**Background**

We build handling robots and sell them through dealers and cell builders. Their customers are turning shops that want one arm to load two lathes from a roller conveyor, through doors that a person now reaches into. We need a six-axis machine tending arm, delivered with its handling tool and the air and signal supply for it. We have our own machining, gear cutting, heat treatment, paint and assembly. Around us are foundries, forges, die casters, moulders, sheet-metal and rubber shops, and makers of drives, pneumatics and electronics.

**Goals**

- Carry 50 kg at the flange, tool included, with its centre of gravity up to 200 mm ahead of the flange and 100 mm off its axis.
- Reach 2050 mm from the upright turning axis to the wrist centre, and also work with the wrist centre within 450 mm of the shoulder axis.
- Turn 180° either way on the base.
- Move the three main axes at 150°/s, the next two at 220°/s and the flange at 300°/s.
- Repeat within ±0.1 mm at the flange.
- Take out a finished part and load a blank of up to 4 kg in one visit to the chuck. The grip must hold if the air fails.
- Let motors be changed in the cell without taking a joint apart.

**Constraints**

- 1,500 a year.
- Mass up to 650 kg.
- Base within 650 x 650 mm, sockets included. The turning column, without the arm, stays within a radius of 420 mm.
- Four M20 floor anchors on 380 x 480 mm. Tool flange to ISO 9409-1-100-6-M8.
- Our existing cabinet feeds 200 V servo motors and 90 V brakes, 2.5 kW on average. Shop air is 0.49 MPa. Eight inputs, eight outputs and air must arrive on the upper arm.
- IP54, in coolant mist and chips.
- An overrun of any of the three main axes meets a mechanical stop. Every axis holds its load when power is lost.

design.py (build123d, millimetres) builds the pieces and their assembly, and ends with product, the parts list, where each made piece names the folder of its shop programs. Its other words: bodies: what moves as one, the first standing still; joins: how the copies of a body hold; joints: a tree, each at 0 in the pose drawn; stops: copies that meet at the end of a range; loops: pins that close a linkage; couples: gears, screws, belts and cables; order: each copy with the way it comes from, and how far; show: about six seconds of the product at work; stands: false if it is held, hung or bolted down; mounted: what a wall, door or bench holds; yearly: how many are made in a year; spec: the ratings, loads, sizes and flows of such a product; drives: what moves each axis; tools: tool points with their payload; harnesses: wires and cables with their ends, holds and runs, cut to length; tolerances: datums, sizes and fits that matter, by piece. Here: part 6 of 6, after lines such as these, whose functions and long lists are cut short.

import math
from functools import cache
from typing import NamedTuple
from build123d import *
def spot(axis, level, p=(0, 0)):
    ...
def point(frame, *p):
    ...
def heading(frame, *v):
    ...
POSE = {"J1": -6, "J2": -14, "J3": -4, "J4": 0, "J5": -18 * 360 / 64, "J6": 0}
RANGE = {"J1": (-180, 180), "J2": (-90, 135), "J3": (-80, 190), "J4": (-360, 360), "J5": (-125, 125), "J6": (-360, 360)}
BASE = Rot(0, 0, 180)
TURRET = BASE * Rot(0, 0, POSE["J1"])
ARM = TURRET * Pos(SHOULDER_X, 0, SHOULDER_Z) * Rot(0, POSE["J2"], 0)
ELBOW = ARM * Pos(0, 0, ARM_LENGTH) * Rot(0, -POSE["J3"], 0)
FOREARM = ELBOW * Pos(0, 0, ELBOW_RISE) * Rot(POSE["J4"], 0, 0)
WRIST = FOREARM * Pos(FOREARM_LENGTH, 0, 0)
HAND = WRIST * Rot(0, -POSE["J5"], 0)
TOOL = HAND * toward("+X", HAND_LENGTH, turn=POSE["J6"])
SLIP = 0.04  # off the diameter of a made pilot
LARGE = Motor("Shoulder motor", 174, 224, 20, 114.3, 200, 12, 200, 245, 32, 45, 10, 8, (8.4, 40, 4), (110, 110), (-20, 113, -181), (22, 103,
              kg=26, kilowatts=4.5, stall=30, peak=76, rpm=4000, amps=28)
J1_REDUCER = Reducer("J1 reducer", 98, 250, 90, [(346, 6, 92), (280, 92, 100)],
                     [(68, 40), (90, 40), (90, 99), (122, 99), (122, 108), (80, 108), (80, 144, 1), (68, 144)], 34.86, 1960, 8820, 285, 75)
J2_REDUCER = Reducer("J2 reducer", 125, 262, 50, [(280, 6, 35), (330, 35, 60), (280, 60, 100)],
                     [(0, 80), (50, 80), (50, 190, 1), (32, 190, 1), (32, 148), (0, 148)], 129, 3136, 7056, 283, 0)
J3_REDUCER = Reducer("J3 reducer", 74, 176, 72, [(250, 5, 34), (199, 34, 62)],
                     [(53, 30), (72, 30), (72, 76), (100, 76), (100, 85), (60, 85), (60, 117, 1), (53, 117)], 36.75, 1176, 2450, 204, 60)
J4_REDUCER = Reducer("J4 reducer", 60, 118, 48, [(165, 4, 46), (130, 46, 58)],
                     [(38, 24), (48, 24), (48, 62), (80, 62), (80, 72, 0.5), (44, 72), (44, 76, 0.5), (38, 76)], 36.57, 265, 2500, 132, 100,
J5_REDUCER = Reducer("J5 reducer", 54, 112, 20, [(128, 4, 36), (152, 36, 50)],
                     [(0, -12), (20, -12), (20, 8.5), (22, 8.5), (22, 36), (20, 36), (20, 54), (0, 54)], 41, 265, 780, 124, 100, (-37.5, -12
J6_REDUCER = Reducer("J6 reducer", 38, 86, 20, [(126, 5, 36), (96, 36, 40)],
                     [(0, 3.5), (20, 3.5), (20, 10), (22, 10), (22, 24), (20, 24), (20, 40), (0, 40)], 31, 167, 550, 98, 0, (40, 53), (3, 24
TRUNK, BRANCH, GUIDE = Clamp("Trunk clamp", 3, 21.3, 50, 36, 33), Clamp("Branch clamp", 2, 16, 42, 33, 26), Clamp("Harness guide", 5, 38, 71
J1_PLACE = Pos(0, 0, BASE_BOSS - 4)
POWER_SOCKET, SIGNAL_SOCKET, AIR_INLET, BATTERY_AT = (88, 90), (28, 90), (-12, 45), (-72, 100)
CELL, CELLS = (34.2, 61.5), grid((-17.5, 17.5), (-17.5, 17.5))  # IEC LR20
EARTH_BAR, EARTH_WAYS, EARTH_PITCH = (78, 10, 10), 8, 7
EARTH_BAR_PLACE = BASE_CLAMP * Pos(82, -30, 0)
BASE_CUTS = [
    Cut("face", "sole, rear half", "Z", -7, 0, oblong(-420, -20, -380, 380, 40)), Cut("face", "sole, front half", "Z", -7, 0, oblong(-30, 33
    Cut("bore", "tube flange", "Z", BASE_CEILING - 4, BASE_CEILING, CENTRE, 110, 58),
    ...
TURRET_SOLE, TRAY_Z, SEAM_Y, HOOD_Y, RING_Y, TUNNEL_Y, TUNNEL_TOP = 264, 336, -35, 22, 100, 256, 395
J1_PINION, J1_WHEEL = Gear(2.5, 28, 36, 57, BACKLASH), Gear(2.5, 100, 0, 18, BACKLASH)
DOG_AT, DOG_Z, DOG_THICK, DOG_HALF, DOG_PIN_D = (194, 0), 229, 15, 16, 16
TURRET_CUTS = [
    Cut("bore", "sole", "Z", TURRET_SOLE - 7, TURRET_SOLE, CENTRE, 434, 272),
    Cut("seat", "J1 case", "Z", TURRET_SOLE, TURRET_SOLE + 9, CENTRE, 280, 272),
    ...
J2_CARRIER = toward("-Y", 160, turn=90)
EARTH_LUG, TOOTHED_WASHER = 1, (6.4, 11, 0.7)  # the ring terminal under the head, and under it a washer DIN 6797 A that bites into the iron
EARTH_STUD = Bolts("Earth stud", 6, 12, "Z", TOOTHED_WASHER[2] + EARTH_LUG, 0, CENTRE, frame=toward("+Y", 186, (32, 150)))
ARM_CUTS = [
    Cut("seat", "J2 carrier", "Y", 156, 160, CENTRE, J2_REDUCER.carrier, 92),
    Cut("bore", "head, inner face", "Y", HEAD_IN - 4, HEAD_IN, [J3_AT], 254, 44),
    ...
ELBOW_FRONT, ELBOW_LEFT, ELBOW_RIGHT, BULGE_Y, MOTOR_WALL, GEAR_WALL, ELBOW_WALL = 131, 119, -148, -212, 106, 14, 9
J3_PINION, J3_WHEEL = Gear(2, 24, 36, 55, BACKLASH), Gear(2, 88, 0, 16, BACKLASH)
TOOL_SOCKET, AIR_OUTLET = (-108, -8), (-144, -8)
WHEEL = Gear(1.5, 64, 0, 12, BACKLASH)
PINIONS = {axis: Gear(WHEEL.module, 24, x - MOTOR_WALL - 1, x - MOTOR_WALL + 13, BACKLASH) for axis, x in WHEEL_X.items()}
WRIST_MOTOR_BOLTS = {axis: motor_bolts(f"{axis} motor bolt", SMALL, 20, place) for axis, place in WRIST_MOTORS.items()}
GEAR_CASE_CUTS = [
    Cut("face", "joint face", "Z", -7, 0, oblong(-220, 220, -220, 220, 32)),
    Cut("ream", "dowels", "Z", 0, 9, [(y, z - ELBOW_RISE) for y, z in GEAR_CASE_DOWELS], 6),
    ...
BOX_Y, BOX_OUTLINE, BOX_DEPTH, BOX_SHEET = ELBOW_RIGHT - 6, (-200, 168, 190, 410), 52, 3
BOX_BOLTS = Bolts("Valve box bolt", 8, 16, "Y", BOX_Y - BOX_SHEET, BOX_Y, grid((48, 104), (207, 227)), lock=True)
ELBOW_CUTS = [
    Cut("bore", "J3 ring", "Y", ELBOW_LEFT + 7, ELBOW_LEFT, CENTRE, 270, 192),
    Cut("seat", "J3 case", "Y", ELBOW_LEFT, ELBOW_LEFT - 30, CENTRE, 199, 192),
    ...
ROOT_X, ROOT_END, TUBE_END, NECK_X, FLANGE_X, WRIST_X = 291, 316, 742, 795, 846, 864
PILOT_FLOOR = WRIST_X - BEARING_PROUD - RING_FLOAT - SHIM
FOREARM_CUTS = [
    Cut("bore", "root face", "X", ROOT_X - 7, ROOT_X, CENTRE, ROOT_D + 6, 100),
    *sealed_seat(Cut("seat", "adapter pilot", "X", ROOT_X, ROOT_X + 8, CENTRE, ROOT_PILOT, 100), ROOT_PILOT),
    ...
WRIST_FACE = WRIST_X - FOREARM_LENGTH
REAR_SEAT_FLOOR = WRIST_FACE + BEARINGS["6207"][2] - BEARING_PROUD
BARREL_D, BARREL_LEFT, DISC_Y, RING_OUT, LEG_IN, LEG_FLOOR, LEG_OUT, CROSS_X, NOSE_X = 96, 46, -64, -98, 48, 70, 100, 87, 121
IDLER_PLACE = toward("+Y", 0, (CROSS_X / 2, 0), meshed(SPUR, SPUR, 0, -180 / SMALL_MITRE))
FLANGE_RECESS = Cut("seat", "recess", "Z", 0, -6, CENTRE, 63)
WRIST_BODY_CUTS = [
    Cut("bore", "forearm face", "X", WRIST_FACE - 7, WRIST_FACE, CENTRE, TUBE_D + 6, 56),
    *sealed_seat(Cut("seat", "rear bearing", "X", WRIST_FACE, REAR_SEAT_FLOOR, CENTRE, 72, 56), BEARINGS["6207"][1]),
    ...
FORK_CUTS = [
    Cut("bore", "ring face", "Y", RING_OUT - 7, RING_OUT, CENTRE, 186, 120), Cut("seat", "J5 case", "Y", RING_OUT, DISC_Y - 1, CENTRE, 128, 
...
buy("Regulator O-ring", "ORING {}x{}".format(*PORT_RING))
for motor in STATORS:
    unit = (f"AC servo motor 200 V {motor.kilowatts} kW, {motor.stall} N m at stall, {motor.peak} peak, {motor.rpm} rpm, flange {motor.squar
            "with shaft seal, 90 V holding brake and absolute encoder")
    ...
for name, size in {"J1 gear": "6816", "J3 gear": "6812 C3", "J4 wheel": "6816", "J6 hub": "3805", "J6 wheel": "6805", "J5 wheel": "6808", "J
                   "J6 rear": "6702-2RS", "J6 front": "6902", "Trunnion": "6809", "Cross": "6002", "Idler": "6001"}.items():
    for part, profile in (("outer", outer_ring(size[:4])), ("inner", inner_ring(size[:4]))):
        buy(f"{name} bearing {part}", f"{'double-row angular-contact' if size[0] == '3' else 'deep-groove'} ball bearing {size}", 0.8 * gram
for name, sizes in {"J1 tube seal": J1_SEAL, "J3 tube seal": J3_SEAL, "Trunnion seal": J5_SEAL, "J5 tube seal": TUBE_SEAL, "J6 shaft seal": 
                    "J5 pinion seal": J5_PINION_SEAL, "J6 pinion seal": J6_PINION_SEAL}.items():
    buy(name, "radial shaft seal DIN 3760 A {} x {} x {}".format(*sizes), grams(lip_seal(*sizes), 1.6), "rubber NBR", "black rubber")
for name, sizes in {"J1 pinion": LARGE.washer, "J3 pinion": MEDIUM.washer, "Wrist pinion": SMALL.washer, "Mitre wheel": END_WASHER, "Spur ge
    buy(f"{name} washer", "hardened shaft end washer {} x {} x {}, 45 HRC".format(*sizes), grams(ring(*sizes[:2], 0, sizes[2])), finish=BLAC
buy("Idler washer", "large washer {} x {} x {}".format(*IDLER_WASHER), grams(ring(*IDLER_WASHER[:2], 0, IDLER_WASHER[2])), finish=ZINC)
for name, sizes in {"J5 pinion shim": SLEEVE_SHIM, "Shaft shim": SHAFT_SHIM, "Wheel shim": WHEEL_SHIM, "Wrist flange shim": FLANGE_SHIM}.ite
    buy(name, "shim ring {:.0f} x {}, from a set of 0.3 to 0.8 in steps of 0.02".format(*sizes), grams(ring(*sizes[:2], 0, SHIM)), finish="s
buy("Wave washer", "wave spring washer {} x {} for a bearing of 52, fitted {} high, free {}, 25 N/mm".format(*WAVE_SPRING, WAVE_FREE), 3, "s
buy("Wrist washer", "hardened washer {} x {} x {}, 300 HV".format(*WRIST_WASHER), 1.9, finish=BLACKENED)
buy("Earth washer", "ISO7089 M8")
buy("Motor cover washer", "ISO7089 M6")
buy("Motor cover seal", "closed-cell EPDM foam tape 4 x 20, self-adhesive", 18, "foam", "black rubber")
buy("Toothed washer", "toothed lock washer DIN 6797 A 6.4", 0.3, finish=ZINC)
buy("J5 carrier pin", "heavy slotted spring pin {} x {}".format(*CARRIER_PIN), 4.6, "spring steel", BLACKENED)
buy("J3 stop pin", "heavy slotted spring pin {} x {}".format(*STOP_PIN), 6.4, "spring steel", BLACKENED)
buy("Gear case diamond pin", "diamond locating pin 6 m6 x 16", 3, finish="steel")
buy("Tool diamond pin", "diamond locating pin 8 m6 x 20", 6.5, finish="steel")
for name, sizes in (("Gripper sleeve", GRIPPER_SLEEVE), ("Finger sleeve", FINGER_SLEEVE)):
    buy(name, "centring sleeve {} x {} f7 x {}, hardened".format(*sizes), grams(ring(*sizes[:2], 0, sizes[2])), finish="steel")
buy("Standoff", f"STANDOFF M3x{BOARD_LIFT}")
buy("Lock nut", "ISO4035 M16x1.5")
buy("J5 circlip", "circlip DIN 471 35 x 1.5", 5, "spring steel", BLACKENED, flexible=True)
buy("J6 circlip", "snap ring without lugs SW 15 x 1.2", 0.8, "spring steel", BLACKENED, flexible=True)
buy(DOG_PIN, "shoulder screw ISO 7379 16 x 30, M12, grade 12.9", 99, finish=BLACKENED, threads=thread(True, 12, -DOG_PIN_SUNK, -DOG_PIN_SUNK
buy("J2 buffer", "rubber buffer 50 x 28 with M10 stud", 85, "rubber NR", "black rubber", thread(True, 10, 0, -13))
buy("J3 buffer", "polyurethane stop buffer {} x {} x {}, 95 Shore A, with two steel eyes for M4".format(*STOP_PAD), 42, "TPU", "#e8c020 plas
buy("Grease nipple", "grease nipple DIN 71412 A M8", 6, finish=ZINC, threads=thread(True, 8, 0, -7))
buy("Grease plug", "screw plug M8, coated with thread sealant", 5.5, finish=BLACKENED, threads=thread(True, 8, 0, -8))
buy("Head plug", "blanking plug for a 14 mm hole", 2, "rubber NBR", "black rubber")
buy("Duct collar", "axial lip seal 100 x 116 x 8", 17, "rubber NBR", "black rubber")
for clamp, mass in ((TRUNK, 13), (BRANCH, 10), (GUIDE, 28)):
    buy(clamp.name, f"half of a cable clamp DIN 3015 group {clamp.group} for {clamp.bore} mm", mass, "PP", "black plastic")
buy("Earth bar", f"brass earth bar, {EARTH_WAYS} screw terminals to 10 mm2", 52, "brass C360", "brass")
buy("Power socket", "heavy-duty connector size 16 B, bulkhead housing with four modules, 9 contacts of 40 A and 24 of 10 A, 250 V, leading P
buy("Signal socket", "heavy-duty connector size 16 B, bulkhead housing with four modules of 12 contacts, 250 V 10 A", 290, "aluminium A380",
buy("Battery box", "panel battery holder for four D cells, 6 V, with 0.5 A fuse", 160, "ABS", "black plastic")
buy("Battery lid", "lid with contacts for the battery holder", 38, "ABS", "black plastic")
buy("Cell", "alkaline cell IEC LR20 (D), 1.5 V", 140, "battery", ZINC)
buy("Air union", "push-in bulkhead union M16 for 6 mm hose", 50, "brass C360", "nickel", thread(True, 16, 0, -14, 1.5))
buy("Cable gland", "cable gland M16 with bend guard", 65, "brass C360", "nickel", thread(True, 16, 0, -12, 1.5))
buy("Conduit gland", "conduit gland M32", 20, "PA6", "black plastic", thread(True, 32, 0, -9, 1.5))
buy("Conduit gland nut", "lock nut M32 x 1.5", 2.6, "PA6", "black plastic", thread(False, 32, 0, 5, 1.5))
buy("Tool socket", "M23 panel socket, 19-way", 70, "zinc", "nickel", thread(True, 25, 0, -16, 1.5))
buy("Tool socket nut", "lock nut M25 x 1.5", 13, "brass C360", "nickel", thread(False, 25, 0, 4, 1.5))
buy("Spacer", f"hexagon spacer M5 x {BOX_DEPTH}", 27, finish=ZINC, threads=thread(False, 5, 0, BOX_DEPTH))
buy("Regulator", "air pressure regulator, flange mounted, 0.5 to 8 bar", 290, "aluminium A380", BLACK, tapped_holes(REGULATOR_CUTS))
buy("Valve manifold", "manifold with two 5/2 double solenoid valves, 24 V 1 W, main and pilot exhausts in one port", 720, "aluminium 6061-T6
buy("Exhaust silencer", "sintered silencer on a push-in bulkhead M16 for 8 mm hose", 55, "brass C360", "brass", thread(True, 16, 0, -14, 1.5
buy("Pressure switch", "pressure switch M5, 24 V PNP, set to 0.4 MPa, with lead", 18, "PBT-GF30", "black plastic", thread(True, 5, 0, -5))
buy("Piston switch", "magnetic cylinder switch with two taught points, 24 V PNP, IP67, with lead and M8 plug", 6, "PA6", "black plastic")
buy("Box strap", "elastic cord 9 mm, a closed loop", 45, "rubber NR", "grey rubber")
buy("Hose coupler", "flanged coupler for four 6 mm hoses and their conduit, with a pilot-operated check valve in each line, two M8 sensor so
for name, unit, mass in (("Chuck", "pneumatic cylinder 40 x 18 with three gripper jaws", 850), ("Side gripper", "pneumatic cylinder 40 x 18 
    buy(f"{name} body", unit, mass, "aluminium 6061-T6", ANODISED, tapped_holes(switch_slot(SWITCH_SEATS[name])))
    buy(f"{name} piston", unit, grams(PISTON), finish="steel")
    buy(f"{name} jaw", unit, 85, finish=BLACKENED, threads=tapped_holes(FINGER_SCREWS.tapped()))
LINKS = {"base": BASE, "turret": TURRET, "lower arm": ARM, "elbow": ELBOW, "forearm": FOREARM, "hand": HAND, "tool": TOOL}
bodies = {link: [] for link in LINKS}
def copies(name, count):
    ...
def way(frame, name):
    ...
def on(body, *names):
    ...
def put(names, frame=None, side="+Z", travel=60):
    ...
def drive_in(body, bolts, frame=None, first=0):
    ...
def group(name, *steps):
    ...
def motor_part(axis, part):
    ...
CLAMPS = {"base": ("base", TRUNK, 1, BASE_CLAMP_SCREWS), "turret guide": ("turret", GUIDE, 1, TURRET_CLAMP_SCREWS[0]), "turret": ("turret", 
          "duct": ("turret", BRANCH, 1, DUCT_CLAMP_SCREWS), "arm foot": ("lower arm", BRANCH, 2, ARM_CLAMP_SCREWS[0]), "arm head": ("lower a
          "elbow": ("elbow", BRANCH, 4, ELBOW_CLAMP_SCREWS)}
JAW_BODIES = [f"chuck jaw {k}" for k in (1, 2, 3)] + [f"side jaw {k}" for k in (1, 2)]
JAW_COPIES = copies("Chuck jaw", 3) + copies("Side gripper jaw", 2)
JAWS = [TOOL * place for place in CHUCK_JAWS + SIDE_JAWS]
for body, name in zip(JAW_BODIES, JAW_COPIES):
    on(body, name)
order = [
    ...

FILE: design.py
    put(on("tool", "Chuck body") + on("chuck piston", "Chuck piston") + JAW_COPIES[:3], TOOL), drive_in("tool", CHUCK_BOLTS),
    put(on("tool", "Side gripper body") + on("side piston", "Side gripper piston") + JAW_COPIES[3:], TOOL * SIDE_GRIPPER, "-Y"), drive_in("tool", SIDE_BOLTS),
    *[step for k, body in enumerate(JAW_BODIES) for step in (put(on(body, *copies("Finger sleeve", 2 * k + 2)[-2:]), JAWS[k]), put(on(body, f"Gripper finger-{k + 1}"), JAWS[k]),
                                                             drive_in(body, FINGER_SCREWS, JAWS[k], 2 * k))],
    *[step for k, place in enumerate(SWITCHES.values()) for step in (put(on("tool", f"Piston switch-{k + 1}"), TOOL * place, travel=20), drive_in("tool", SWITCH_SCREW, TOOL * place, k))],
    put(on("tool", "Hose coupler"), TOOL), drive_in("tool", COUPLER_SCREWS),
    group("lid", put(on("elbow", "Valve box lid")), put(on("elbow", "Lid gasket"), ELBOW, "+Y")),
    put("@lid", ELBOW, "-Y"), drive_in("elbow", LID_SCREWS), {**put(on("elbow", "Box strap")), "in_place": "tied"},
]

PRESSED = [
    ("J1 tube seal-1", "Turret-1"), ("J1 gear bearing outer-1", "Turret-1"),
    ("J3 tube seal-1", "Elbow housing-1"), ("J3 gear bearing outer-1", "Elbow housing-1"),
    ("J6 hub bearing inner-1", "J6 wheel-1"), ("J6 wheel bearing inner-1", "J6 wheel-1"),
    ("J5 wheel bearing inner-1", "J5 wheel-1"), ("J4 wheel bearing outer-1", "Gear case-1"),
    ("J5 tube seal-1", "Forearm adapter-1"), ("J6 shaft seal-1", "J5 drive tube-1"), ("J5 pinion seal-1", "Wrist body-1"), ("J6 pinion seal-1", "J5 mitre pinion-1"),
    ("J5 front bearing inner-1", "J5 mitre pinion-1"), ("J6 front bearing inner-1", "J6 mitre pinion-1"),
    ("Trunnion bearing outer-1", "Wrist body-1"), ("Trunnion seal-1", "Wrist body-1"), *[(f"Cross bearing inner-{k + 1}", f"Cross shaft-{k // 2 + 1}") for k in range(4)],
    *[(sleeve, "Wrist fork-1") for sleeve in copies("Cross sleeve", 2)], ("Idler bearing outer-1", "Wrist idler gear-1"), ("Head plug-1", "Arm head cover-1"),
    ("Tool diamond pin-1", "Tool flange-1"), ("Tool diamond pin-2", "Tool adapter-1"),
    *[(pin, "Elbow housing-1") for pin in (*copies("Gear case diamond pin", 3), *copies("J3 stop pin", 2))],
    *[(pin, "Wrist body-1") for pin in copies("J5 carrier pin", 2)], *[(standoff, "Valve box-1") for standoff in copies("Standoff", 4)]]
# These rings are met blind, where a press would push through the balls, so they slide into place with retaining compound, which keeps them from creeping
RETAINED = [("J1 gear bearing inner-1", "J1 reducer input-1"), ("J3 gear bearing inner-1", "J3 reducer input-1"), ("J4 wheel bearing inner-1", "J4 reducer input-1"),
            ("J5 rear bearing inner-1", "J5 mitre pinion-1"), ("Trunnion bearing inner-1", "Cross sleeve-1"), ("J6 hub bearing outer-1", "Elbow housing-1")]
# The gaskets of the dry rooms are self-adhesive on one side, and stay in place while the cover goes on; the motor cover's keeps the washers in its holes
STUCK = {"Base-1": [*copies("Base cover gasket", 2), "Connector gasket-1"], "Turret-1": ["Motor cover seal-1"],
         "Duct plate-1": ["Duct gasket-1"], "Lower arm-1": ["Arm foot gasket-1", "Arm head gasket-1"],
         "Elbow housing-1": ["Service gasket-1", "Side cover gasket-1", "Elbow gasket-1"], "Valve box lid-1": ["Lid gasket-1"]}
# The faces between gear case and elbow housing, and between duct plate and turret, are closed by liquid gasket, which is not listed
joins = [*[[*pair, "press"] for pair in PRESSED], *[[*pair, "glue"] for pair in RETAINED],
         ["J5 circlip-1", "J5 mitre pinion-1", "snap"], ["J6 circlip-1", "J6 mitre pinion-1", "snap"],
         ["Data plate-1", "Turret-1", "glue"], ["Duct collar-1", "Duct plate-1", "glue"], *[[name, piece, "glue"] for piece, names in STUCK.items() for name in names],
         ["J1 buffer-1", "J1 stop post-1", "glue"],
         *[[corner, "Valve box-1", "weld"] for corner in copies("Box corner", 4)], *[[f"Zero mark-{k + 1}", f"{piece}-1", "glue"] for k, (_, piece, _) in enumerate(ZERO_MARKS)],
         ["J3 zero plate-1", "J3 stop block-1", "glue"], ["Box strap-1", "Valve box lid-1", "tie"]]


# ================================================================ axes and gear trains

joints, couples = [], []


def hinge(name, link, body, frame, side="+Z", **words):
    joints.append({"name": name, "type": "hinge", "on": link, "moves": body, "at": xyz(frame.position), "axis": way(frame, side), **words})


def geared(body, link, frame, side, drive, ratio, follower, driver, **words):
    """A shaft that turns on link and follows drive."""
    hinge(body, link, body, frame, side)
    couples.append({"follows": body, "drive": drive, "ratio": ratio, "between": [follower, driver], **words})


def reduced(axis, body, link, sense):
    reducer, _, _, shaft, *_ = REDUCERS[axis]
    frame, side = AXES[axis]
    geared(body, link, Pos(point(shaft, 0, 0, reducer.level(0.72))) * Rot(frame.orientation), side, axis, sense,
           f"{axis} reducer input-1", f"{axis} reducer carrier-1", unit=True)


AXES = {"J1": (TURRET, "+Z"), "J2": (ARM, "+Y"), "J3": (ELBOW, "-Y"), "J4": (FOREARM, "+X"), "J5": (WRIST, "-Y"), "J6": (HAND, "+X")}
for (axis, (frame, side)), link, body in zip(AXES.items(), LINKS, list(LINKS)[1:]):
    middle = point(REDUCERS[axis].case, 0, 0, REDUCERS[axis].sizes.level(0.5))
    hinge(axis, link, body, Pos(middle) * Rot(frame.orientation), side, range=[end - POSE[axis] for end in RANGE[axis]])

WRIST_STAGE = -WHEEL.teeth / PINIONS["J4"].teeth
reduced("J1", "J1 input", "turret", -J1_REDUCER.ratio)
geared("J1 rotor", "turret", ROTOR["J1"], "-Z", "J1 input", -J1_WHEEL.teeth / J1_PINION.teeth, "J1 pinion-1", "J1 centre gear-1")
reduced("J2", "J2 rotor", "turret", J2_REDUCER.ratio)
reduced("J3", "J3 input", "elbow", -J3_REDUCER.ratio)
geared("J3 rotor", "elbow", ROTOR["J3"], "-Z", "J3 input", -J3_WHEEL.teeth / J3_PINION.teeth, "J3 pinion-1", "J3 centre gear-1")
reduced("J4", "J4 input", "elbow", J4_REDUCER.ratio)
geared("J4 rotor", "elbow", ROTOR["J4"], "+Z", "J4 input", WRIST_STAGE, "J4 pinion-1", "J4 wheel-1")
reduced("J5", "J5 input", "hand", -J5_REDUCER.ratio)
geared("J5 shaft", "forearm", WRIST * on_x(-44), "+Z", "J5 input", 1 - 1 / J5_REDUCER.ratio, "J5 mitre pinion-1", "J5 mitre wheel-1")
reduced("J6", "J6 input", "hand", J6_REDUCER.ratio)
geared("cross shaft 2", "hand", HAND * SLEEVES[1] * up(50), "+Z", "J6 input", -1, "Cross shaft-2", "J6 mitre wheel-1")
geared("idler", "hand", HAND * IDLER_PLACE * up(86), "+Z", "cross shaft 2", -1, "Wrist idler gear-1", "Wrist spur gear-2")
geared("cross shaft 1", "hand", HAND * SLEEVES[0] * up(50), "+Z", "idler", -1, "Wrist spur gear-1", "Wrist idler gear-1")
geared("J6 shaft with J5", "forearm", WRIST * on_x(-142), "+Z", "J5", -1, "J6 mitre pinion-1", "Cross shaft-1")
geared("J6 shaft", "J6 shaft with J5", WRIST * on_x(-142), "+Z", "cross shaft 1", 1, "J6 mitre pinion-1", "Cross shaft-1")
for axis, shares in {"J5": {"J5 rotor with J4": "J4", "J5 rotor": "J5 shaft"},
                     "J6": {"J6 rotor with J4": "J4", "J6 rotor with J5": "J6 shaft with J5", "J6 rotor": "J6 shaft"}}.items():
    for link, (body, drive) in zip(["elbow", *shares], shares.items()):
        geared(body, link, ROTOR[axis], "+Z", drive, WRIST_STAGE, f"{axis} pinion-1", f"{axis} wheel-1")

hinge("stop dog", "turret", "stop dog", TURRET * DOG_PLACE * up(DOG_THICK / 2), range=[-DOG_SWING, DOG_SWING])
GRIPPERS = {"chuck": ("chuck piston", "Chuck", TOOL * CHUCK), "side gripper": ("side piston", "Side gripper", TOOL * SIDE_AXIS)}
joints += [{"name": name, "type": "slide", "on": "tool", "moves": body, "at": xyz(point(frame, 0, 0, 9)), "axis": way(frame, "+Z"), "range": [0, PISTON_STROKE],
            "after": dict.fromkeys(AXES, 0)}
           for name, (body, _, frame) in GRIPPERS.items()]
joints += [{"name": body, "type": "slide", "on": "tool", "moves": body, "at": xyz(point(jaw, 0, 0, -10)), "axis": way(jaw, "+X"), "range": [0, JAW_STROKE]}
           for body, jaw in zip(JAW_BODIES, JAWS)]
loops = [{"between": [body, f"{body.split()[0]} piston"], "type": "slot", "at": xyz(point(jaw, spot("Y", 0, JAW_PIN))), "axis": way(jaw, "+Y"), "along": way(jaw * Rot(0, WEDGE, 0), "+X")}
         for body, jaw in zip(JAW_BODIES, JAWS)]
# Total ratios 124.5, 129, 134.8, 97.5, 106.7 and 82.7; each rating is the lower of the reducer's and of what the motor gives through gearing of 80%
RATINGS = {"J1": (1960, 4900, 175), "J2": (3100, 7000, 175), "J3": (1176, 2940, 175), "J4": (265, 660, 250), "J5": (265, 660, 250), "J6": (167, 410, 355)}  # N m, N m, deg/s
drives = [{"joint": axis, "by": [motor_part(axis, "stator"), motor_part(axis, "rotor")], "rated": rated, "peak": peak, "speed": speed, "brake": True,
           **({"with": "J4"} if axis in ("J5", "J6") else {})} for axis, (rated, peak, speed) in RATINGS.items()]  # the J6 motor turns with J5 too
drives += [{"joint": name, "by": [f"{unit} body-1", f"{unit} piston-1"], "rated": 517, "peak": 616, "speed": 80} for name, (_, unit, _) in GRIPPERS.items()]


# ================================================================ wiring
# Supply rails; all but the 6 V and the air come from the controller's cabinet, whose two-channel stop circuit cuts the amplifier and lets the brakes fall:
#   3 x 200 V, six amplifier outputs, through the power socket: J1 and J2 28 A at stall (71 A peak), J3 12 A (35 A), J4 to J6 5 A (12 A)
#   earth, 6 mm2, from the leading contact on the power socket's frame to a bar on the base, and from there to each motor, as thick as its phases, and to the lower arm
#   90 V DC, the brake outputs, through the power socket: a pair to each brake, 0.4 A
#   5 V, 0.3 A each, and a serial pair, from the amplifier through the signal socket: two single wires and a screened cable for the pair to each encoder
#   6 V, 1 mA, from the four cells in the base through their holder's fuse: one pair from encoder to encoder
#   24 V, 1 A, from the fused I/O supply through the signal socket: eight inputs and eight outputs to the tool socket; four outputs work the valves,
#     RI1 to RI4 read the two piston switches and RI5 the pressure switch, all three fed through a 200 mA fuse on the valve board
#   air, 0.49 MPa, from the inlet in the base to the outlet on the elbow, the regulators, the valves and the grippers, and out through the silencer

def via(frame, *points):
    return [xyz(point(frame, *p)) for p in points]


def end(copy, by, frame, at, out, **words):
    return {"on": copy, "by": by, "at": xyz(point(frame, *at)), "out": way(frame, out), **words}


def hold(frame, at, along, **words):
    return {**words, "at": xyz(point(frame, *at)), "along": xyz(heading(frame, *along).normalized())}


def in_clamp(place):
    link, clamp, number, screws = CLAMPS[place]
    return hold(LINKS[link] * screws.frame, (0, 0, clamp.height / 2), (0, 1, 0), by=f"{clamp.name}-{2 * number}", after=f"{screws.name}-2")


def base_socket(copy, at, ways, **rating):
    return end("Connector plate-1", f"heavy-duty {ways}", BASE * ON_PLATE[at], (0, 0, -INSERT_DEPTH), "-Z", drawn=copy, keyed="coding pins", fitted_in_place=True, **rating)


PHASES = {"J1": 6, "J2": 6, "J3": 2.5, "J4": 0.75, "J5": 0.75, "J6": 0.75}  # mm2


def flex(size, colour):
    return f"{size} mm2 PTFE flex 600 V {colour}"


def motor_cores(axis):
    """Net, pins at the socket and the motor, size, colour and current of the live cores in a motor's power plug; its earth is pin 6."""
    brake = 0.5 if MOTORS[axis][0] is LARGE else 0.34
    cores = [*[(phase, PHASES[axis], colour, MOTORS[axis][0].amps) for phase, colour in zip("UVW", ("red", "white", "black"))], ("BK+", brake, "brown", 0.4), ("BK-", brake, "blue", 0.4)]
    return [(f"{axis} {net}", str(POWER_PINS[axis][k]), str(k + 1), *core) for k, (net, *core) in enumerate(cores)]


POWER_PINS, POWER_PE = {"J1": (1, 2, 3, 4, 5), "J2": (8, 9, 10, 11, 12), "J3": (15, 16, 17, 18, 19), "J4": (22, 23, 24, 6, 7), "J5": (25, 26, 27, 13, 14), "J6": (28, 29, 30, 20, 21)}, 34
TOOL_NETS = ["GND", *[f"RO{k}" for k in range(1, 9)], *[f"RI{k}" for k in range(1, 9)], "+24V"]
HOSE = {"kind": "PU hose 6x4", "d": 6}  # a stroke of 0.27 l in 0.3 s loses 0.014 MPa on the way up the arm
MOTOR_PLUG = {"keyed": "length of the branch", "after": f"{WRIST_MOTOR_BOLTS['J5'].name}{THREAD_LOCK}-4"}
# The harness is pinned and tested on the bench, and drawn in from the turret's bay, down and up; its modules and the tool socket's insert pass the tubes, and then
# click into their housings. It is clamped with each axis at the middle of its travel, and crosses the axes as fine single wires that slide in a loose, greased braid.
# Counting only what lies within 50 mm of each axis, it twists by 335 deg/m at J1, 475 at J2 and 380 at J3. Its only cables, the encoders' pairs, bear 540,
# its thickest wires 930, and the hose is sheared by 2.5% at most
ARM_HARNESS = {
    "name": "Arm", "after": "Service gasket-1",
    "ends": {"power": base_socket("Power socket-1", POWER_SOCKET, POWER_PE, amps=40, mm2=6), "signal": base_socket("Signal socket-1", SIGNAL_SOCKET, 48, amps=10),
             "air in": end("Air union-1", "fitting", BASE * ON_PLATE[AIR_INLET], (0, 0, -14), "-Z"),
             "earth": end("Earth bar-1", "ferrule", BASE * EARTH_BAR_PLACE, (0, EARTH_BAR[1] / 2, EARTH_BAR[2] / 2), "+Y", row=way(BASE * EARTH_BAR_PLACE, "+X"), pitch=EARTH_PITCH),
             "arm earth": end("Earth stud-1", "ring M6", ARM * EARTH_STUD.frame, (0, 0, TOOTHED_WASHER[2]), "-Y", row=way(ARM, "+Y")),
             "battery": end("Battery box-1", "solder", BASE * ON_PLATE[BATTERY_AT], (20, 10, -CELL[1]), "-Z", pitch=6),
             "tool": end("Service plate-1", "M23 19", ELBOW * ON_SERVICE[TOOL_SOCKET], (0, 0, -16), "-Z", drawn="Tool socket-1", fitted_in_place=True),
             "air out": end("Air union-2", "fitting", ELBOW * ON_SERVICE[AIR_OUTLET], (0, 0, -14), "-Z"),
             **{f"{axis} motor": end(motor_part(axis, "stator"), f"M{motor.plug} 6", place, motor.power, motor.out, **MOTOR_PLUG) for axis, (motor, place, _) in MOTORS.items()},
             **{f"{axis} encoder": end(motor_part(axis, "stator"), "M12 8", place, motor.signal, motor.out, **MOTOR_PLUG) for axis, (motor, place, _) in MOTORS.items()}},
    # Fans and forks are taped branch points, which the clamp or plugs beside them carry
    "holds": {**{place: in_clamp(place) for place, (_, clamp, *_) in CLAMPS.items() if clamp is not GUIDE},
              "base fan": hold(BASE, (-180, 2, 77), (1, -0.1, 0)), "turret fan": hold(TURRET, (-116, -29, 457), (0, 0, -1)),
              "J1 fork": hold(TURRET, (-168, -112, 388), (-0.2, -1, 0)), "J2 fork": hold(TURRET, (112, -62, 408), (0.7, -0.1, 0.7)),
              "elbow fan": hold(ELBOW, (0, -140, 0), (0, -1, 0)), "wrist fan": hold(ELBOW, (-85, -128, 92), (-1, 0.3, 0.1)),
              "upper fan": hold(ELBOW, (-132, -62, 160), (0, 0.6, 0.8))},
    "runs": [["power", 160, "base fan"], ["signal", 130, "base fan"], ["air in", 130, "base fan"], ["battery", 100, "base fan"], ["base fan", 45.5, "base"],
             ["earth", 200, *via(BASE, (-185, -80, 84), (-222, -40, 78)), "base fan"],
             {"via": ["base", 760, *via(BASE, (-70, 0, 77), (-16, 0, 102), (0, 0, 180), (0, 0, 330)),
                      *via(TURRET, (-12, -22, 445), (-16, -24, 522), (-32, -25, 561), (-66, -27, 575), (-101, -28, 561)), "turret"], "cover": "braid"}, ["turret", 43, "turret fan"],
             ["turret fan", 150, *via(TURRET, (-126, -48, 400)), "J1 fork"], ["J1 fork", 80, "J1 motor"], ["J1 fork", 130, "J1 encoder"],
             {"via": ["turret fan", 290, *via(TURRET, (-80, -40, 395), (0, -42, 382), (60, -55, 382)), "J2 fork"], "cover": "ties"}, ["J2 fork", 90, "J2 motor"], ["J2 fork", 130, "J2 encoder"],
             {"via": ["turret fan", 520, *via(TURRET, (-100, -12, 385), (-68, 50, 358), (-52, 150, 355), (-48, 235, 349), (-22, 288, 354), (24, 286, 384)), "duct"], "cover": "ties"},
             {"via": ["duct", 428, *via(TURRET, (108, 296, 495), (142, 288, 548), (150, 255, 565)), *via(ARM, (0, 214, 40), (0, 207, 130)), "arm foot"], "cover": "braid"},
             ["arm foot", 155, *via(ARM, (18, 195, 250), (37, 190, 225)), "arm earth"],
             {"via": ["arm foot", 568, *via(ARM, (0, 203, 490)), "arm head"], "cover": "spiral"},
             {"via": ["arm head", 405, *via(ARM, (0, 215, 820), (0, 200, 858), (0, 160, 874), (0, 20, 870)), "elbow"], "cover": "braid"},
             ["elbow", 30, "elbow fan"],
             ["elbow fan", 100, *via(ELBOW, (-4, -172, -28)), "J3 motor"], ["elbow fan", 105, *via(ELBOW, (-2, -175, 25)), "J3 encoder"],
             ["elbow fan", 160, *via(ELBOW, (25, -162, 0), (62, -122, -8)), "tool"], ["elbow fan", 160, *via(ELBOW, (32, -176, -4), (78, -154, -8)), "air out"],
             {"via": ["elbow fan", 210, *via(ELBOW, (10, -170, 28), (8, -140, 60), (-25, -132, 82)), "wrist fan"], "cover": "ties"},
             ["wrist fan", 105, *via(ELBOW, (-125, -98, 108)), "J6 motor"], ["wrist fan", 195, *via(ELBOW, (-138, -80, 92), (-128, -22, 108)), "J6 encoder"],
             ["wrist fan", 175, *via(ELBOW, (-128, -112, 135), (-128, -90, 192)), "J5 motor"], ["wrist fan", 130, *via(ELBOW, (-135, -100, 120)), "upper fan"],
             ["upper fan", 115, "J5 encoder"], ["upper fan", 115, "J4 motor"], ["upper fan", 185, *via(ELBOW, (-132, 10, 195), (-118, 60, 215)), "J4 encoder"]],
    "wires": [["PE", f"power.{POWER_PE}", "earth.1", flex(PHASES["J1"], "green-yellow"), 0], ["PE", "earth.2", "arm earth.1", flex(PHASES["J3"], "green-yellow"), 0],
              *[["PE", f"earth.{k + 3}", f"{axis} motor.6", flex(size, "green-yellow"), 0] for k, (axis, size) in enumerate(PHASES.items())],
              *[[net, f"power.{socket}", f"{axis} motor.{pin}", flex(size, colour), amps]
                for axis in MOTORS for net, socket, pin, size, colour, amps in motor_cores(axis)],
              *[[f"{axis} {net}", f"signal.{4 * k + pin}", f"{axis} encoder.{pin}", f"AWG24 PTFE flex {colour}", 0.3]
                for k, axis in enumerate(MOTORS) for net, pin, colour in (("5V", 1, "brown"), ("0V", 2, "white"))],
              *[[net, f"signal.{k + 31}", f"tool.{k + 1}", "AWG24 PTFE flex " + {"GND": "black", "+24V": "orange"}.get(net, "grey"), 0.2 if net[0] == "R" else 1] for k, net in enumerate(TOOL_NETS)],
              *[[net, f"{source}.{pin + 6 * (source != 'battery')}", f"{axis} encoder.{pin + 6}", f"AWG26 PTFE flex {colour}", 0.001]
                for source, axis in zip(["battery", *[f"{axis} encoder" for axis in MOTORS]], MOTORS) for net, pin, colour in (("BAT+", 1, "red"), ("BAT-", 2, "black"))]],
    "cables": [*[{"kind": "2x0.14 screened twisted-pair PTFE robot cable", "from": "signal", "to": f"{axis} encoder",
                  "cores": [[f"{axis} {net}", str(4 * k + pin), str(pin), colour, 0.02] for net, pin, colour in (("SD+", 3, "green"), ("SD-", 4, "yellow"))]}
                 for k, axis in enumerate(MOTORS)], {**HOSE, "from": "air in", "to": "air out"}]}

VALVE_Y = BOX_Y - BOX_SHEET - 20
BOX_FITTED = f"{BOX_BOLTS.name}{THREAD_LOCK}-4"
OUTPUT_CORES = [("GND", "white"), ("RO1", "green"), ("RO2", "yellow"), ("RO3", "grey"), ("RO4", "pink")]
VALVE_CORES = [("RI5", "orange"), ("RI4", "violet"), ("RI3", "black"), ("RI2", "red"), ("RI1", "blue"), *OUTPUT_CORES, ("+24V", "brown")]
GRIPPER_CORES = [("SENS", "brown"), ("RI4", "pink"), ("RI3", "grey"), ("RI2", "yellow"), ("RI1", "green"), ("GND", "white")]
PRESSURE_CORES = [("SENS", "brown"), ("GND", "blue"), ("RI5", "black")]
VALVE_CABLE = {
    "name": "Valve cable", "after": BOX_FITTED,
    "ends": {"tool": end("Tool socket-1", "M23 19", ELBOW * ON_SERVICE[TOOL_SOCKET], (0, 0, 20), "+Z", exit=way(ELBOW, "+Z")), "board": {"board": "Valve board-1", "ref": "J1"}},
    "holds": {"gland": hold(ELBOW * CABLE_GLAND, (0, 0, 11), (0, 0, 1), by="Cable gland-1")},
    "runs": [["tool", 435, *via(ELBOW, (200, -135, 160), (232, -168, 280), (238, -176, 345)), "gland"],
             ["gland", 285, *via(ELBOW, (100, VALVE_Y, 382), (20, VALVE_Y, 384), (-25, VALVE_Y, 355)), "board"]],
    "cables": [{"kind": "12x0.14 cable", "d": TOOL_CABLE, "from": "tool", "to": "board",
                "cores": [[net, str(TOOL_NETS.index(net) + 1), str(k + 1), colour, 0.2] for k, (net, colour) in enumerate(VALVE_CORES)]}]}
VALVE_LEAD = {
    "name": "Valve lead", "after": BOX_FITTED,
    "ends": {"board": {"board": "Valve board-1", "ref": "J2"}, "valves": end("Valve manifold-1", "lead", ELBOW, (MANIFOLD[0], VALVE_Y - 6, 306), "-X")},
    "runs": [["board", 165, *via(ELBOW, (-122, VALVE_Y - 20, 328), (-60, VALVE_Y - 16, 306)), "valves"]],
    "wires": [[f"SOL{k}" if k else "GND", f"board.{k + 1}", f"valves.{k + 1}", f"AWG24 {colour}", 0.1] for k, (_, colour) in enumerate(OUTPUT_CORES)]}
PRESSURE_LEAD = {
    "name": "Pressure lead", "after": BOX_FITTED,
    "ends": {"board": {"board": "Valve board-1", "ref": "J4"}, "switch": end("Pressure switch-1", "lead", ELBOW * PRESSURE_SWITCH, (0, 0, PRESSURE_BODY[1]), "+Z")},
    "runs": [["board", 160, *via(ELBOW, (-85, VALVE_Y - 18, 270), (-10, VALVE_Y - 6, 252)), "switch"]],
    "wires": [[net, f"board.{k + 1}", f"switch.{k + 1}", f"AWG24 {colour}", 0.02] for k, (net, colour) in enumerate(PRESSURE_CORES)]}
EXHAUST_HOSE = {
    "name": "Exhaust hose", "after": BOX_FITTED,
    "ends": {"valves": end("Valve manifold-1", "fitting", ELBOW, (EXHAUST.position.X, VALVE_Y, MANIFOLD[2]), "-Z"),
             "silencer": end("Exhaust silencer-1", "fitting", ELBOW * EXHAUST, (0, 0, -14), "-Z")},
    "runs": [["valves", 97, "silencer"]], "cables": [{"kind": "PU hose 8x5", "d": 8, "from": "valves", "to": "silencer"}]}
AIR_FEED = {
    "name": "Air feed", "after": BOX_FITTED,
    "ends": {"elbow": end("Air union-2", "fitting", ELBOW * ON_SERVICE[AIR_OUTLET], (0, 0, 18), "+Z"), "box": end("Air union-3", "fitting", ELBOW * AIR_GLAND, (0, 0, 18), "+Z")},
    "runs": [["elbow", 385, *via(ELBOW, (205, -155, 35), (225, -172, 150), (228, -176, 245)), "box"]], "cables": [{**HOSE, "from": "elbow", "to": "box"}]}

BOX_HOSE = {
    "name": "Box hose", "after": BOX_FITTED,
    "ends": {"box": end("Air union-3", "fitting", ELBOW * AIR_GLAND, (0, 0, -14), "-Z"), "valves": end("Valve manifold-1", "fitting", ELBOW, (MANIFOLD[1], VALVE_Y, AIR_GLAND.position.Z), "+X")},
    "runs": [["box", 48, "valves"]], "cables": [{**HOSE, "from": "box", "to": "valves"}]}
DRESS_PACK = {
    "name": "Dress pack", "after": "Coupler screw-2",
    "ends": {"valves": end("Valve manifold-1", "fitting", ELBOW, (90, VALVE_Y, MANIFOLD[2]), "-Z"), "board": {"board": "Valve board-1", "ref": "J3", "fitted_in_place": True},
             "gripper": end("Hose coupler-1", "fitting", TOOL * COUPLER, (0, 0, COUPLER_HEIGHT), "+Z")},
    "holds": {"gland": hold(ELBOW * CONDUIT_GLAND, (0, 0, 10), (0, 0, 1), by="Conduit gland-1"),
              "tie 1": hold(FOREARM, (640, -56, 87), (1, 0.1, 0.1), tie="Hose rail-1"), "tie 2": hold(FOREARM, (790, -72, 88), (1, 0.1, 0), tie="Hose rail-1")},
    "runs": [["valves", 135, "gland"], ["board", 375, *via(ELBOW, (-130, VALVE_Y - 20, 270), (-40, VALVE_Y - 18, 232), (100, VALVE_Y - 18, 245)), "gland"],
             {"via": ["gland", 1155, *via(FOREARM, (150, -180, -180), (200, -178, -340), (284, -175, -396), (396, -165, -356), (442, -150, -240), (480, -130, -145), (558, -95, 20)), "tie 1"], "cover": "conduit 19"},
             {"via": ["tie 1", 153, "tie 2"], "cover": "conduit 19"},
             {"via": ["tie 2", 1060, *via(WRIST, (-140, 0, 100), (-104, 100, 13), (-109, 105, -90), (-131, 100, -188), (-133, 100, -294), (-99, 90, -385), (-45, 60, -419), (0, 20, -385)), "gripper"],
              "cover": "conduit 19"}],
    "cables": [{**HOSE, "from": "valves", "to": "gripper"}] * 4
              + [{"kind": "6x0.14 robot cable", "from": "board", "to": "gripper", "cores": [[net, str(k + 1), str(k + 1), colour, 0.05] for k, (net, colour) in enumerate(GRIPPER_CORES)]}]}


def gripper_hoses(name, side, place, length, *points):
    """Two short hoses from the coupler to the ports of a gripper."""
    out = "+X" if side > 0 else "-X"
    return {"name": f"{name} hoses", "after": "Coupler screw-2",
            "ends": {"coupler": end("Hose coupler-1", "fitting", TOOL * COUPLER, (side * 16, 0, 22), out, row=way(TOOL, "+Y"), pitch=7),
                     "ports": end(f"{name} body-1", "fitting", TOOL * place, (CHUCK_D / 2, 0, sum(AIR_PORTS) / 2), "+X", row=way(TOOL * place, "+Z"), pitch=AIR_PORTS[1] - AIR_PORTS[0])},
            "runs": [["coupler", length, *via(TOOL, *points), "ports"]], "cables": [{"kind": "PU hose 6x4 black", "d": 6, "from": "coupler", "to": "ports"}] * 2}


GRIPPER_HOSES = [gripper_hoses("Chuck", -1, CHUCK * CHUCK_PORTS, 185, (-74, 54, 98)), gripper_hoses("Side gripper", 1, SIDE_AXIS, 215, (64, 45, 94), (72, -40, 54))]


def switch_lead(name, side, inputs, length, *points):
    """A piston switch's own lead, plugged into the coupler."""
    cores = zip(("SENS", inputs[1], "GND", inputs[0]), ("brown", "white", "blue", "black"))
    return {"name": f"{name} switch lead", "after": "Coupler screw-2",
            "ends": {"coupler": end("Hose coupler-1", "M8 4", TOOL * COUPLER, (side * 19, 0, SENSOR_SOCKETS_Z), "+X" if side > 0 else "-X", keyed="length of the lead"),
                     "switch": end(f"Piston switch-{list(SWITCHES).index(name) + 1}", "lead", TOOL * SWITCHES[name], (0, 0, SWITCH[2]), "+Z")},
            "runs": [["coupler", length, *via(TOOL, *points), "switch"]],
            "cables": [{"kind": "4x0.1 cable black", "d": 3, "from": "coupler", "to": "switch", "cores": [[net, str(k + 1), str(k + 1), colour, 0.02] for k, (net, colour) in enumerate(cores)]}]}


SWITCH_LEADS = [switch_lead("Chuck", -1, ("RI1", "RI2"), 150, (-72, 50, 118), (-66, -15, 108)), switch_lead("Side gripper", 1, ("RI3", "RI4"), 185, (74, 52, 104), (62, -36, 48))]


# ================================================================ what the drawings hold closely

# J3's motor pilot is too large for the boring head, and is circled with an end mill; with its wheel's seat it takes 0.047 of that mesh's 0.12 backlash at worst.
# The fingers' teeth are hardened after their sleeves' seats are bored; H9 leaves a finger 0.064 of play at most, until its screws clamp it
MILLED_POSITION = {"J3 motor pilot": 0.08}


def close_fits(cuts, *datums, position=0.04, size="H7", floors=()):
    """Seats and dowel holes are H7, and a seat that is drawn to size for a bearing JS6. At worst their positions take 0.04 of the 0.12 backlash of a mesh in the gear case."""
    return {"general": "ISO 2768-mK", "datums": [xyz(at) for at in datums],
            "features": [{"at": xyz(point(cut.frame, spot(cut.axis, (cut.mouth + cut.floor) / 2, at))), "d": cut.d, "size": size if cut.d == round(cut.d, 1) else "JS6",
                          "position": MILLED_POSITION.get(cut.name, position)}
                         for cut in cuts if cut.kind in ("seat", "ream") for at in cut.points] + [{"at": xyz(at), "place": 0.08} for at in floors]}


tolerances = {
    "Base": close_fits(BASE_CUTS, (50, 0, J1_PLACE.position.Z), position=0.05), "Turret": close_fits(TURRET_CUTS, (0, 180, TURRET_SOLE), position=0.08),
    "Lower arm": close_fits(ARM_CUTS, (70, J2_CARRIER.position.Y, 0), position=0.15), "Elbow housing": close_fits(ELBOW_CUTS, (ELBOW_FRONT, 0, 0), position=0.05),
    "Gear case": close_fits(GEAR_CASE_CUTS, (0, 95, 0)), "Wrist body": close_fits(WRIST_BODY_CUTS, (WRIST_FACE, 0, 45), floors=[(REAR_SEAT_FLOOR, 0, 34.5)]),
    "Forearm": close_fits(FOREARM_CUTS, (WRIST_X, 0, 45), position=0.1, floors=[(PILOT_FLOOR, 0, 34)]),
    "Wrist fork": close_fits(FORK_CUTS, (0, RING_OUT, 76)), "Tool flange": close_fits(FLANGE_CUTS + [FLANGE_RECESS], (40, 0, 0)),
    "Tool adapter": close_fits(TOOL_ADAPTER_CUTS, (40, 0, 0), ((FLANGE_RECESS.d - SLIP) / 2, 0, -2)),
    "Gripper block": close_fits(GRIPPER_BLOCK.cuts, (0, 35, BLOCK_Z[0])), "Gripper finger": close_fits(FINGER_BLOCK.cuts, (18, 0, JAW_TOP), size="H9")}

product = {
    "name": "Six-axis machine tending arm",
    "yearly": 1500,
    "pieces": pieces,
    "bodies": bodies,
    "joins": joins,
    "joints": joints,
    "couples": couples,
    "loops": loops,
    "stops": [{"joint": "stop dog", "at": side * DOG_SWING, "between": ["J1 stop dog-1", "J1 dog block-1"]} for side in (-1, 1)],
    "drives": drives,
    "tools": [{"on": "Tool flange-1", "at": xyz(TOOL.position), "payload_kg": 50}],
    "harnesses": [ARM_HARNESS, VALVE_CABLE, VALVE_LEAD, PRESSURE_LEAD, AIR_FEED, BOX_HOSE, EXHAUST_HOSE, DRESS_PACK, *GRIPPER_HOSES, *SWITCH_LEADS],
    "tolerances": tolerances,
    "order": order,
    "show": [{"move": {"J1": 95, "J2": 45, "J3": 10, "J5": 40}, "seconds": 1.3}, {"move": {"chuck": PISTON_STROKE}, "seconds": 0.3},
             {"move": {"J1": 40, "J2": 10, "J3": 5, "J5": 10}, "seconds": 0.9},
             {"move": {"J1": -85, "J2": 40, "J3": 25, "J4": 90, "J5": 20, "J6": 0}, "seconds": 1.4}, {"move": {"side gripper": PISTON_STROKE}, "seconds": 0.3},
             {"move": {"J6": 180}, "seconds": 0.8}, {"move": {"chuck": 0}, "seconds": 0.3},
             {"move": {axis: 0 for axis in AXES}, "seconds": 1.3}],
    "stands": False,
    "mounted": ["Base-1"],
    "spec": {"grams": 582000, "watts": 2500, "ip": 54, "mates": [["Tool flange-1", "PCD 100"]]},
}
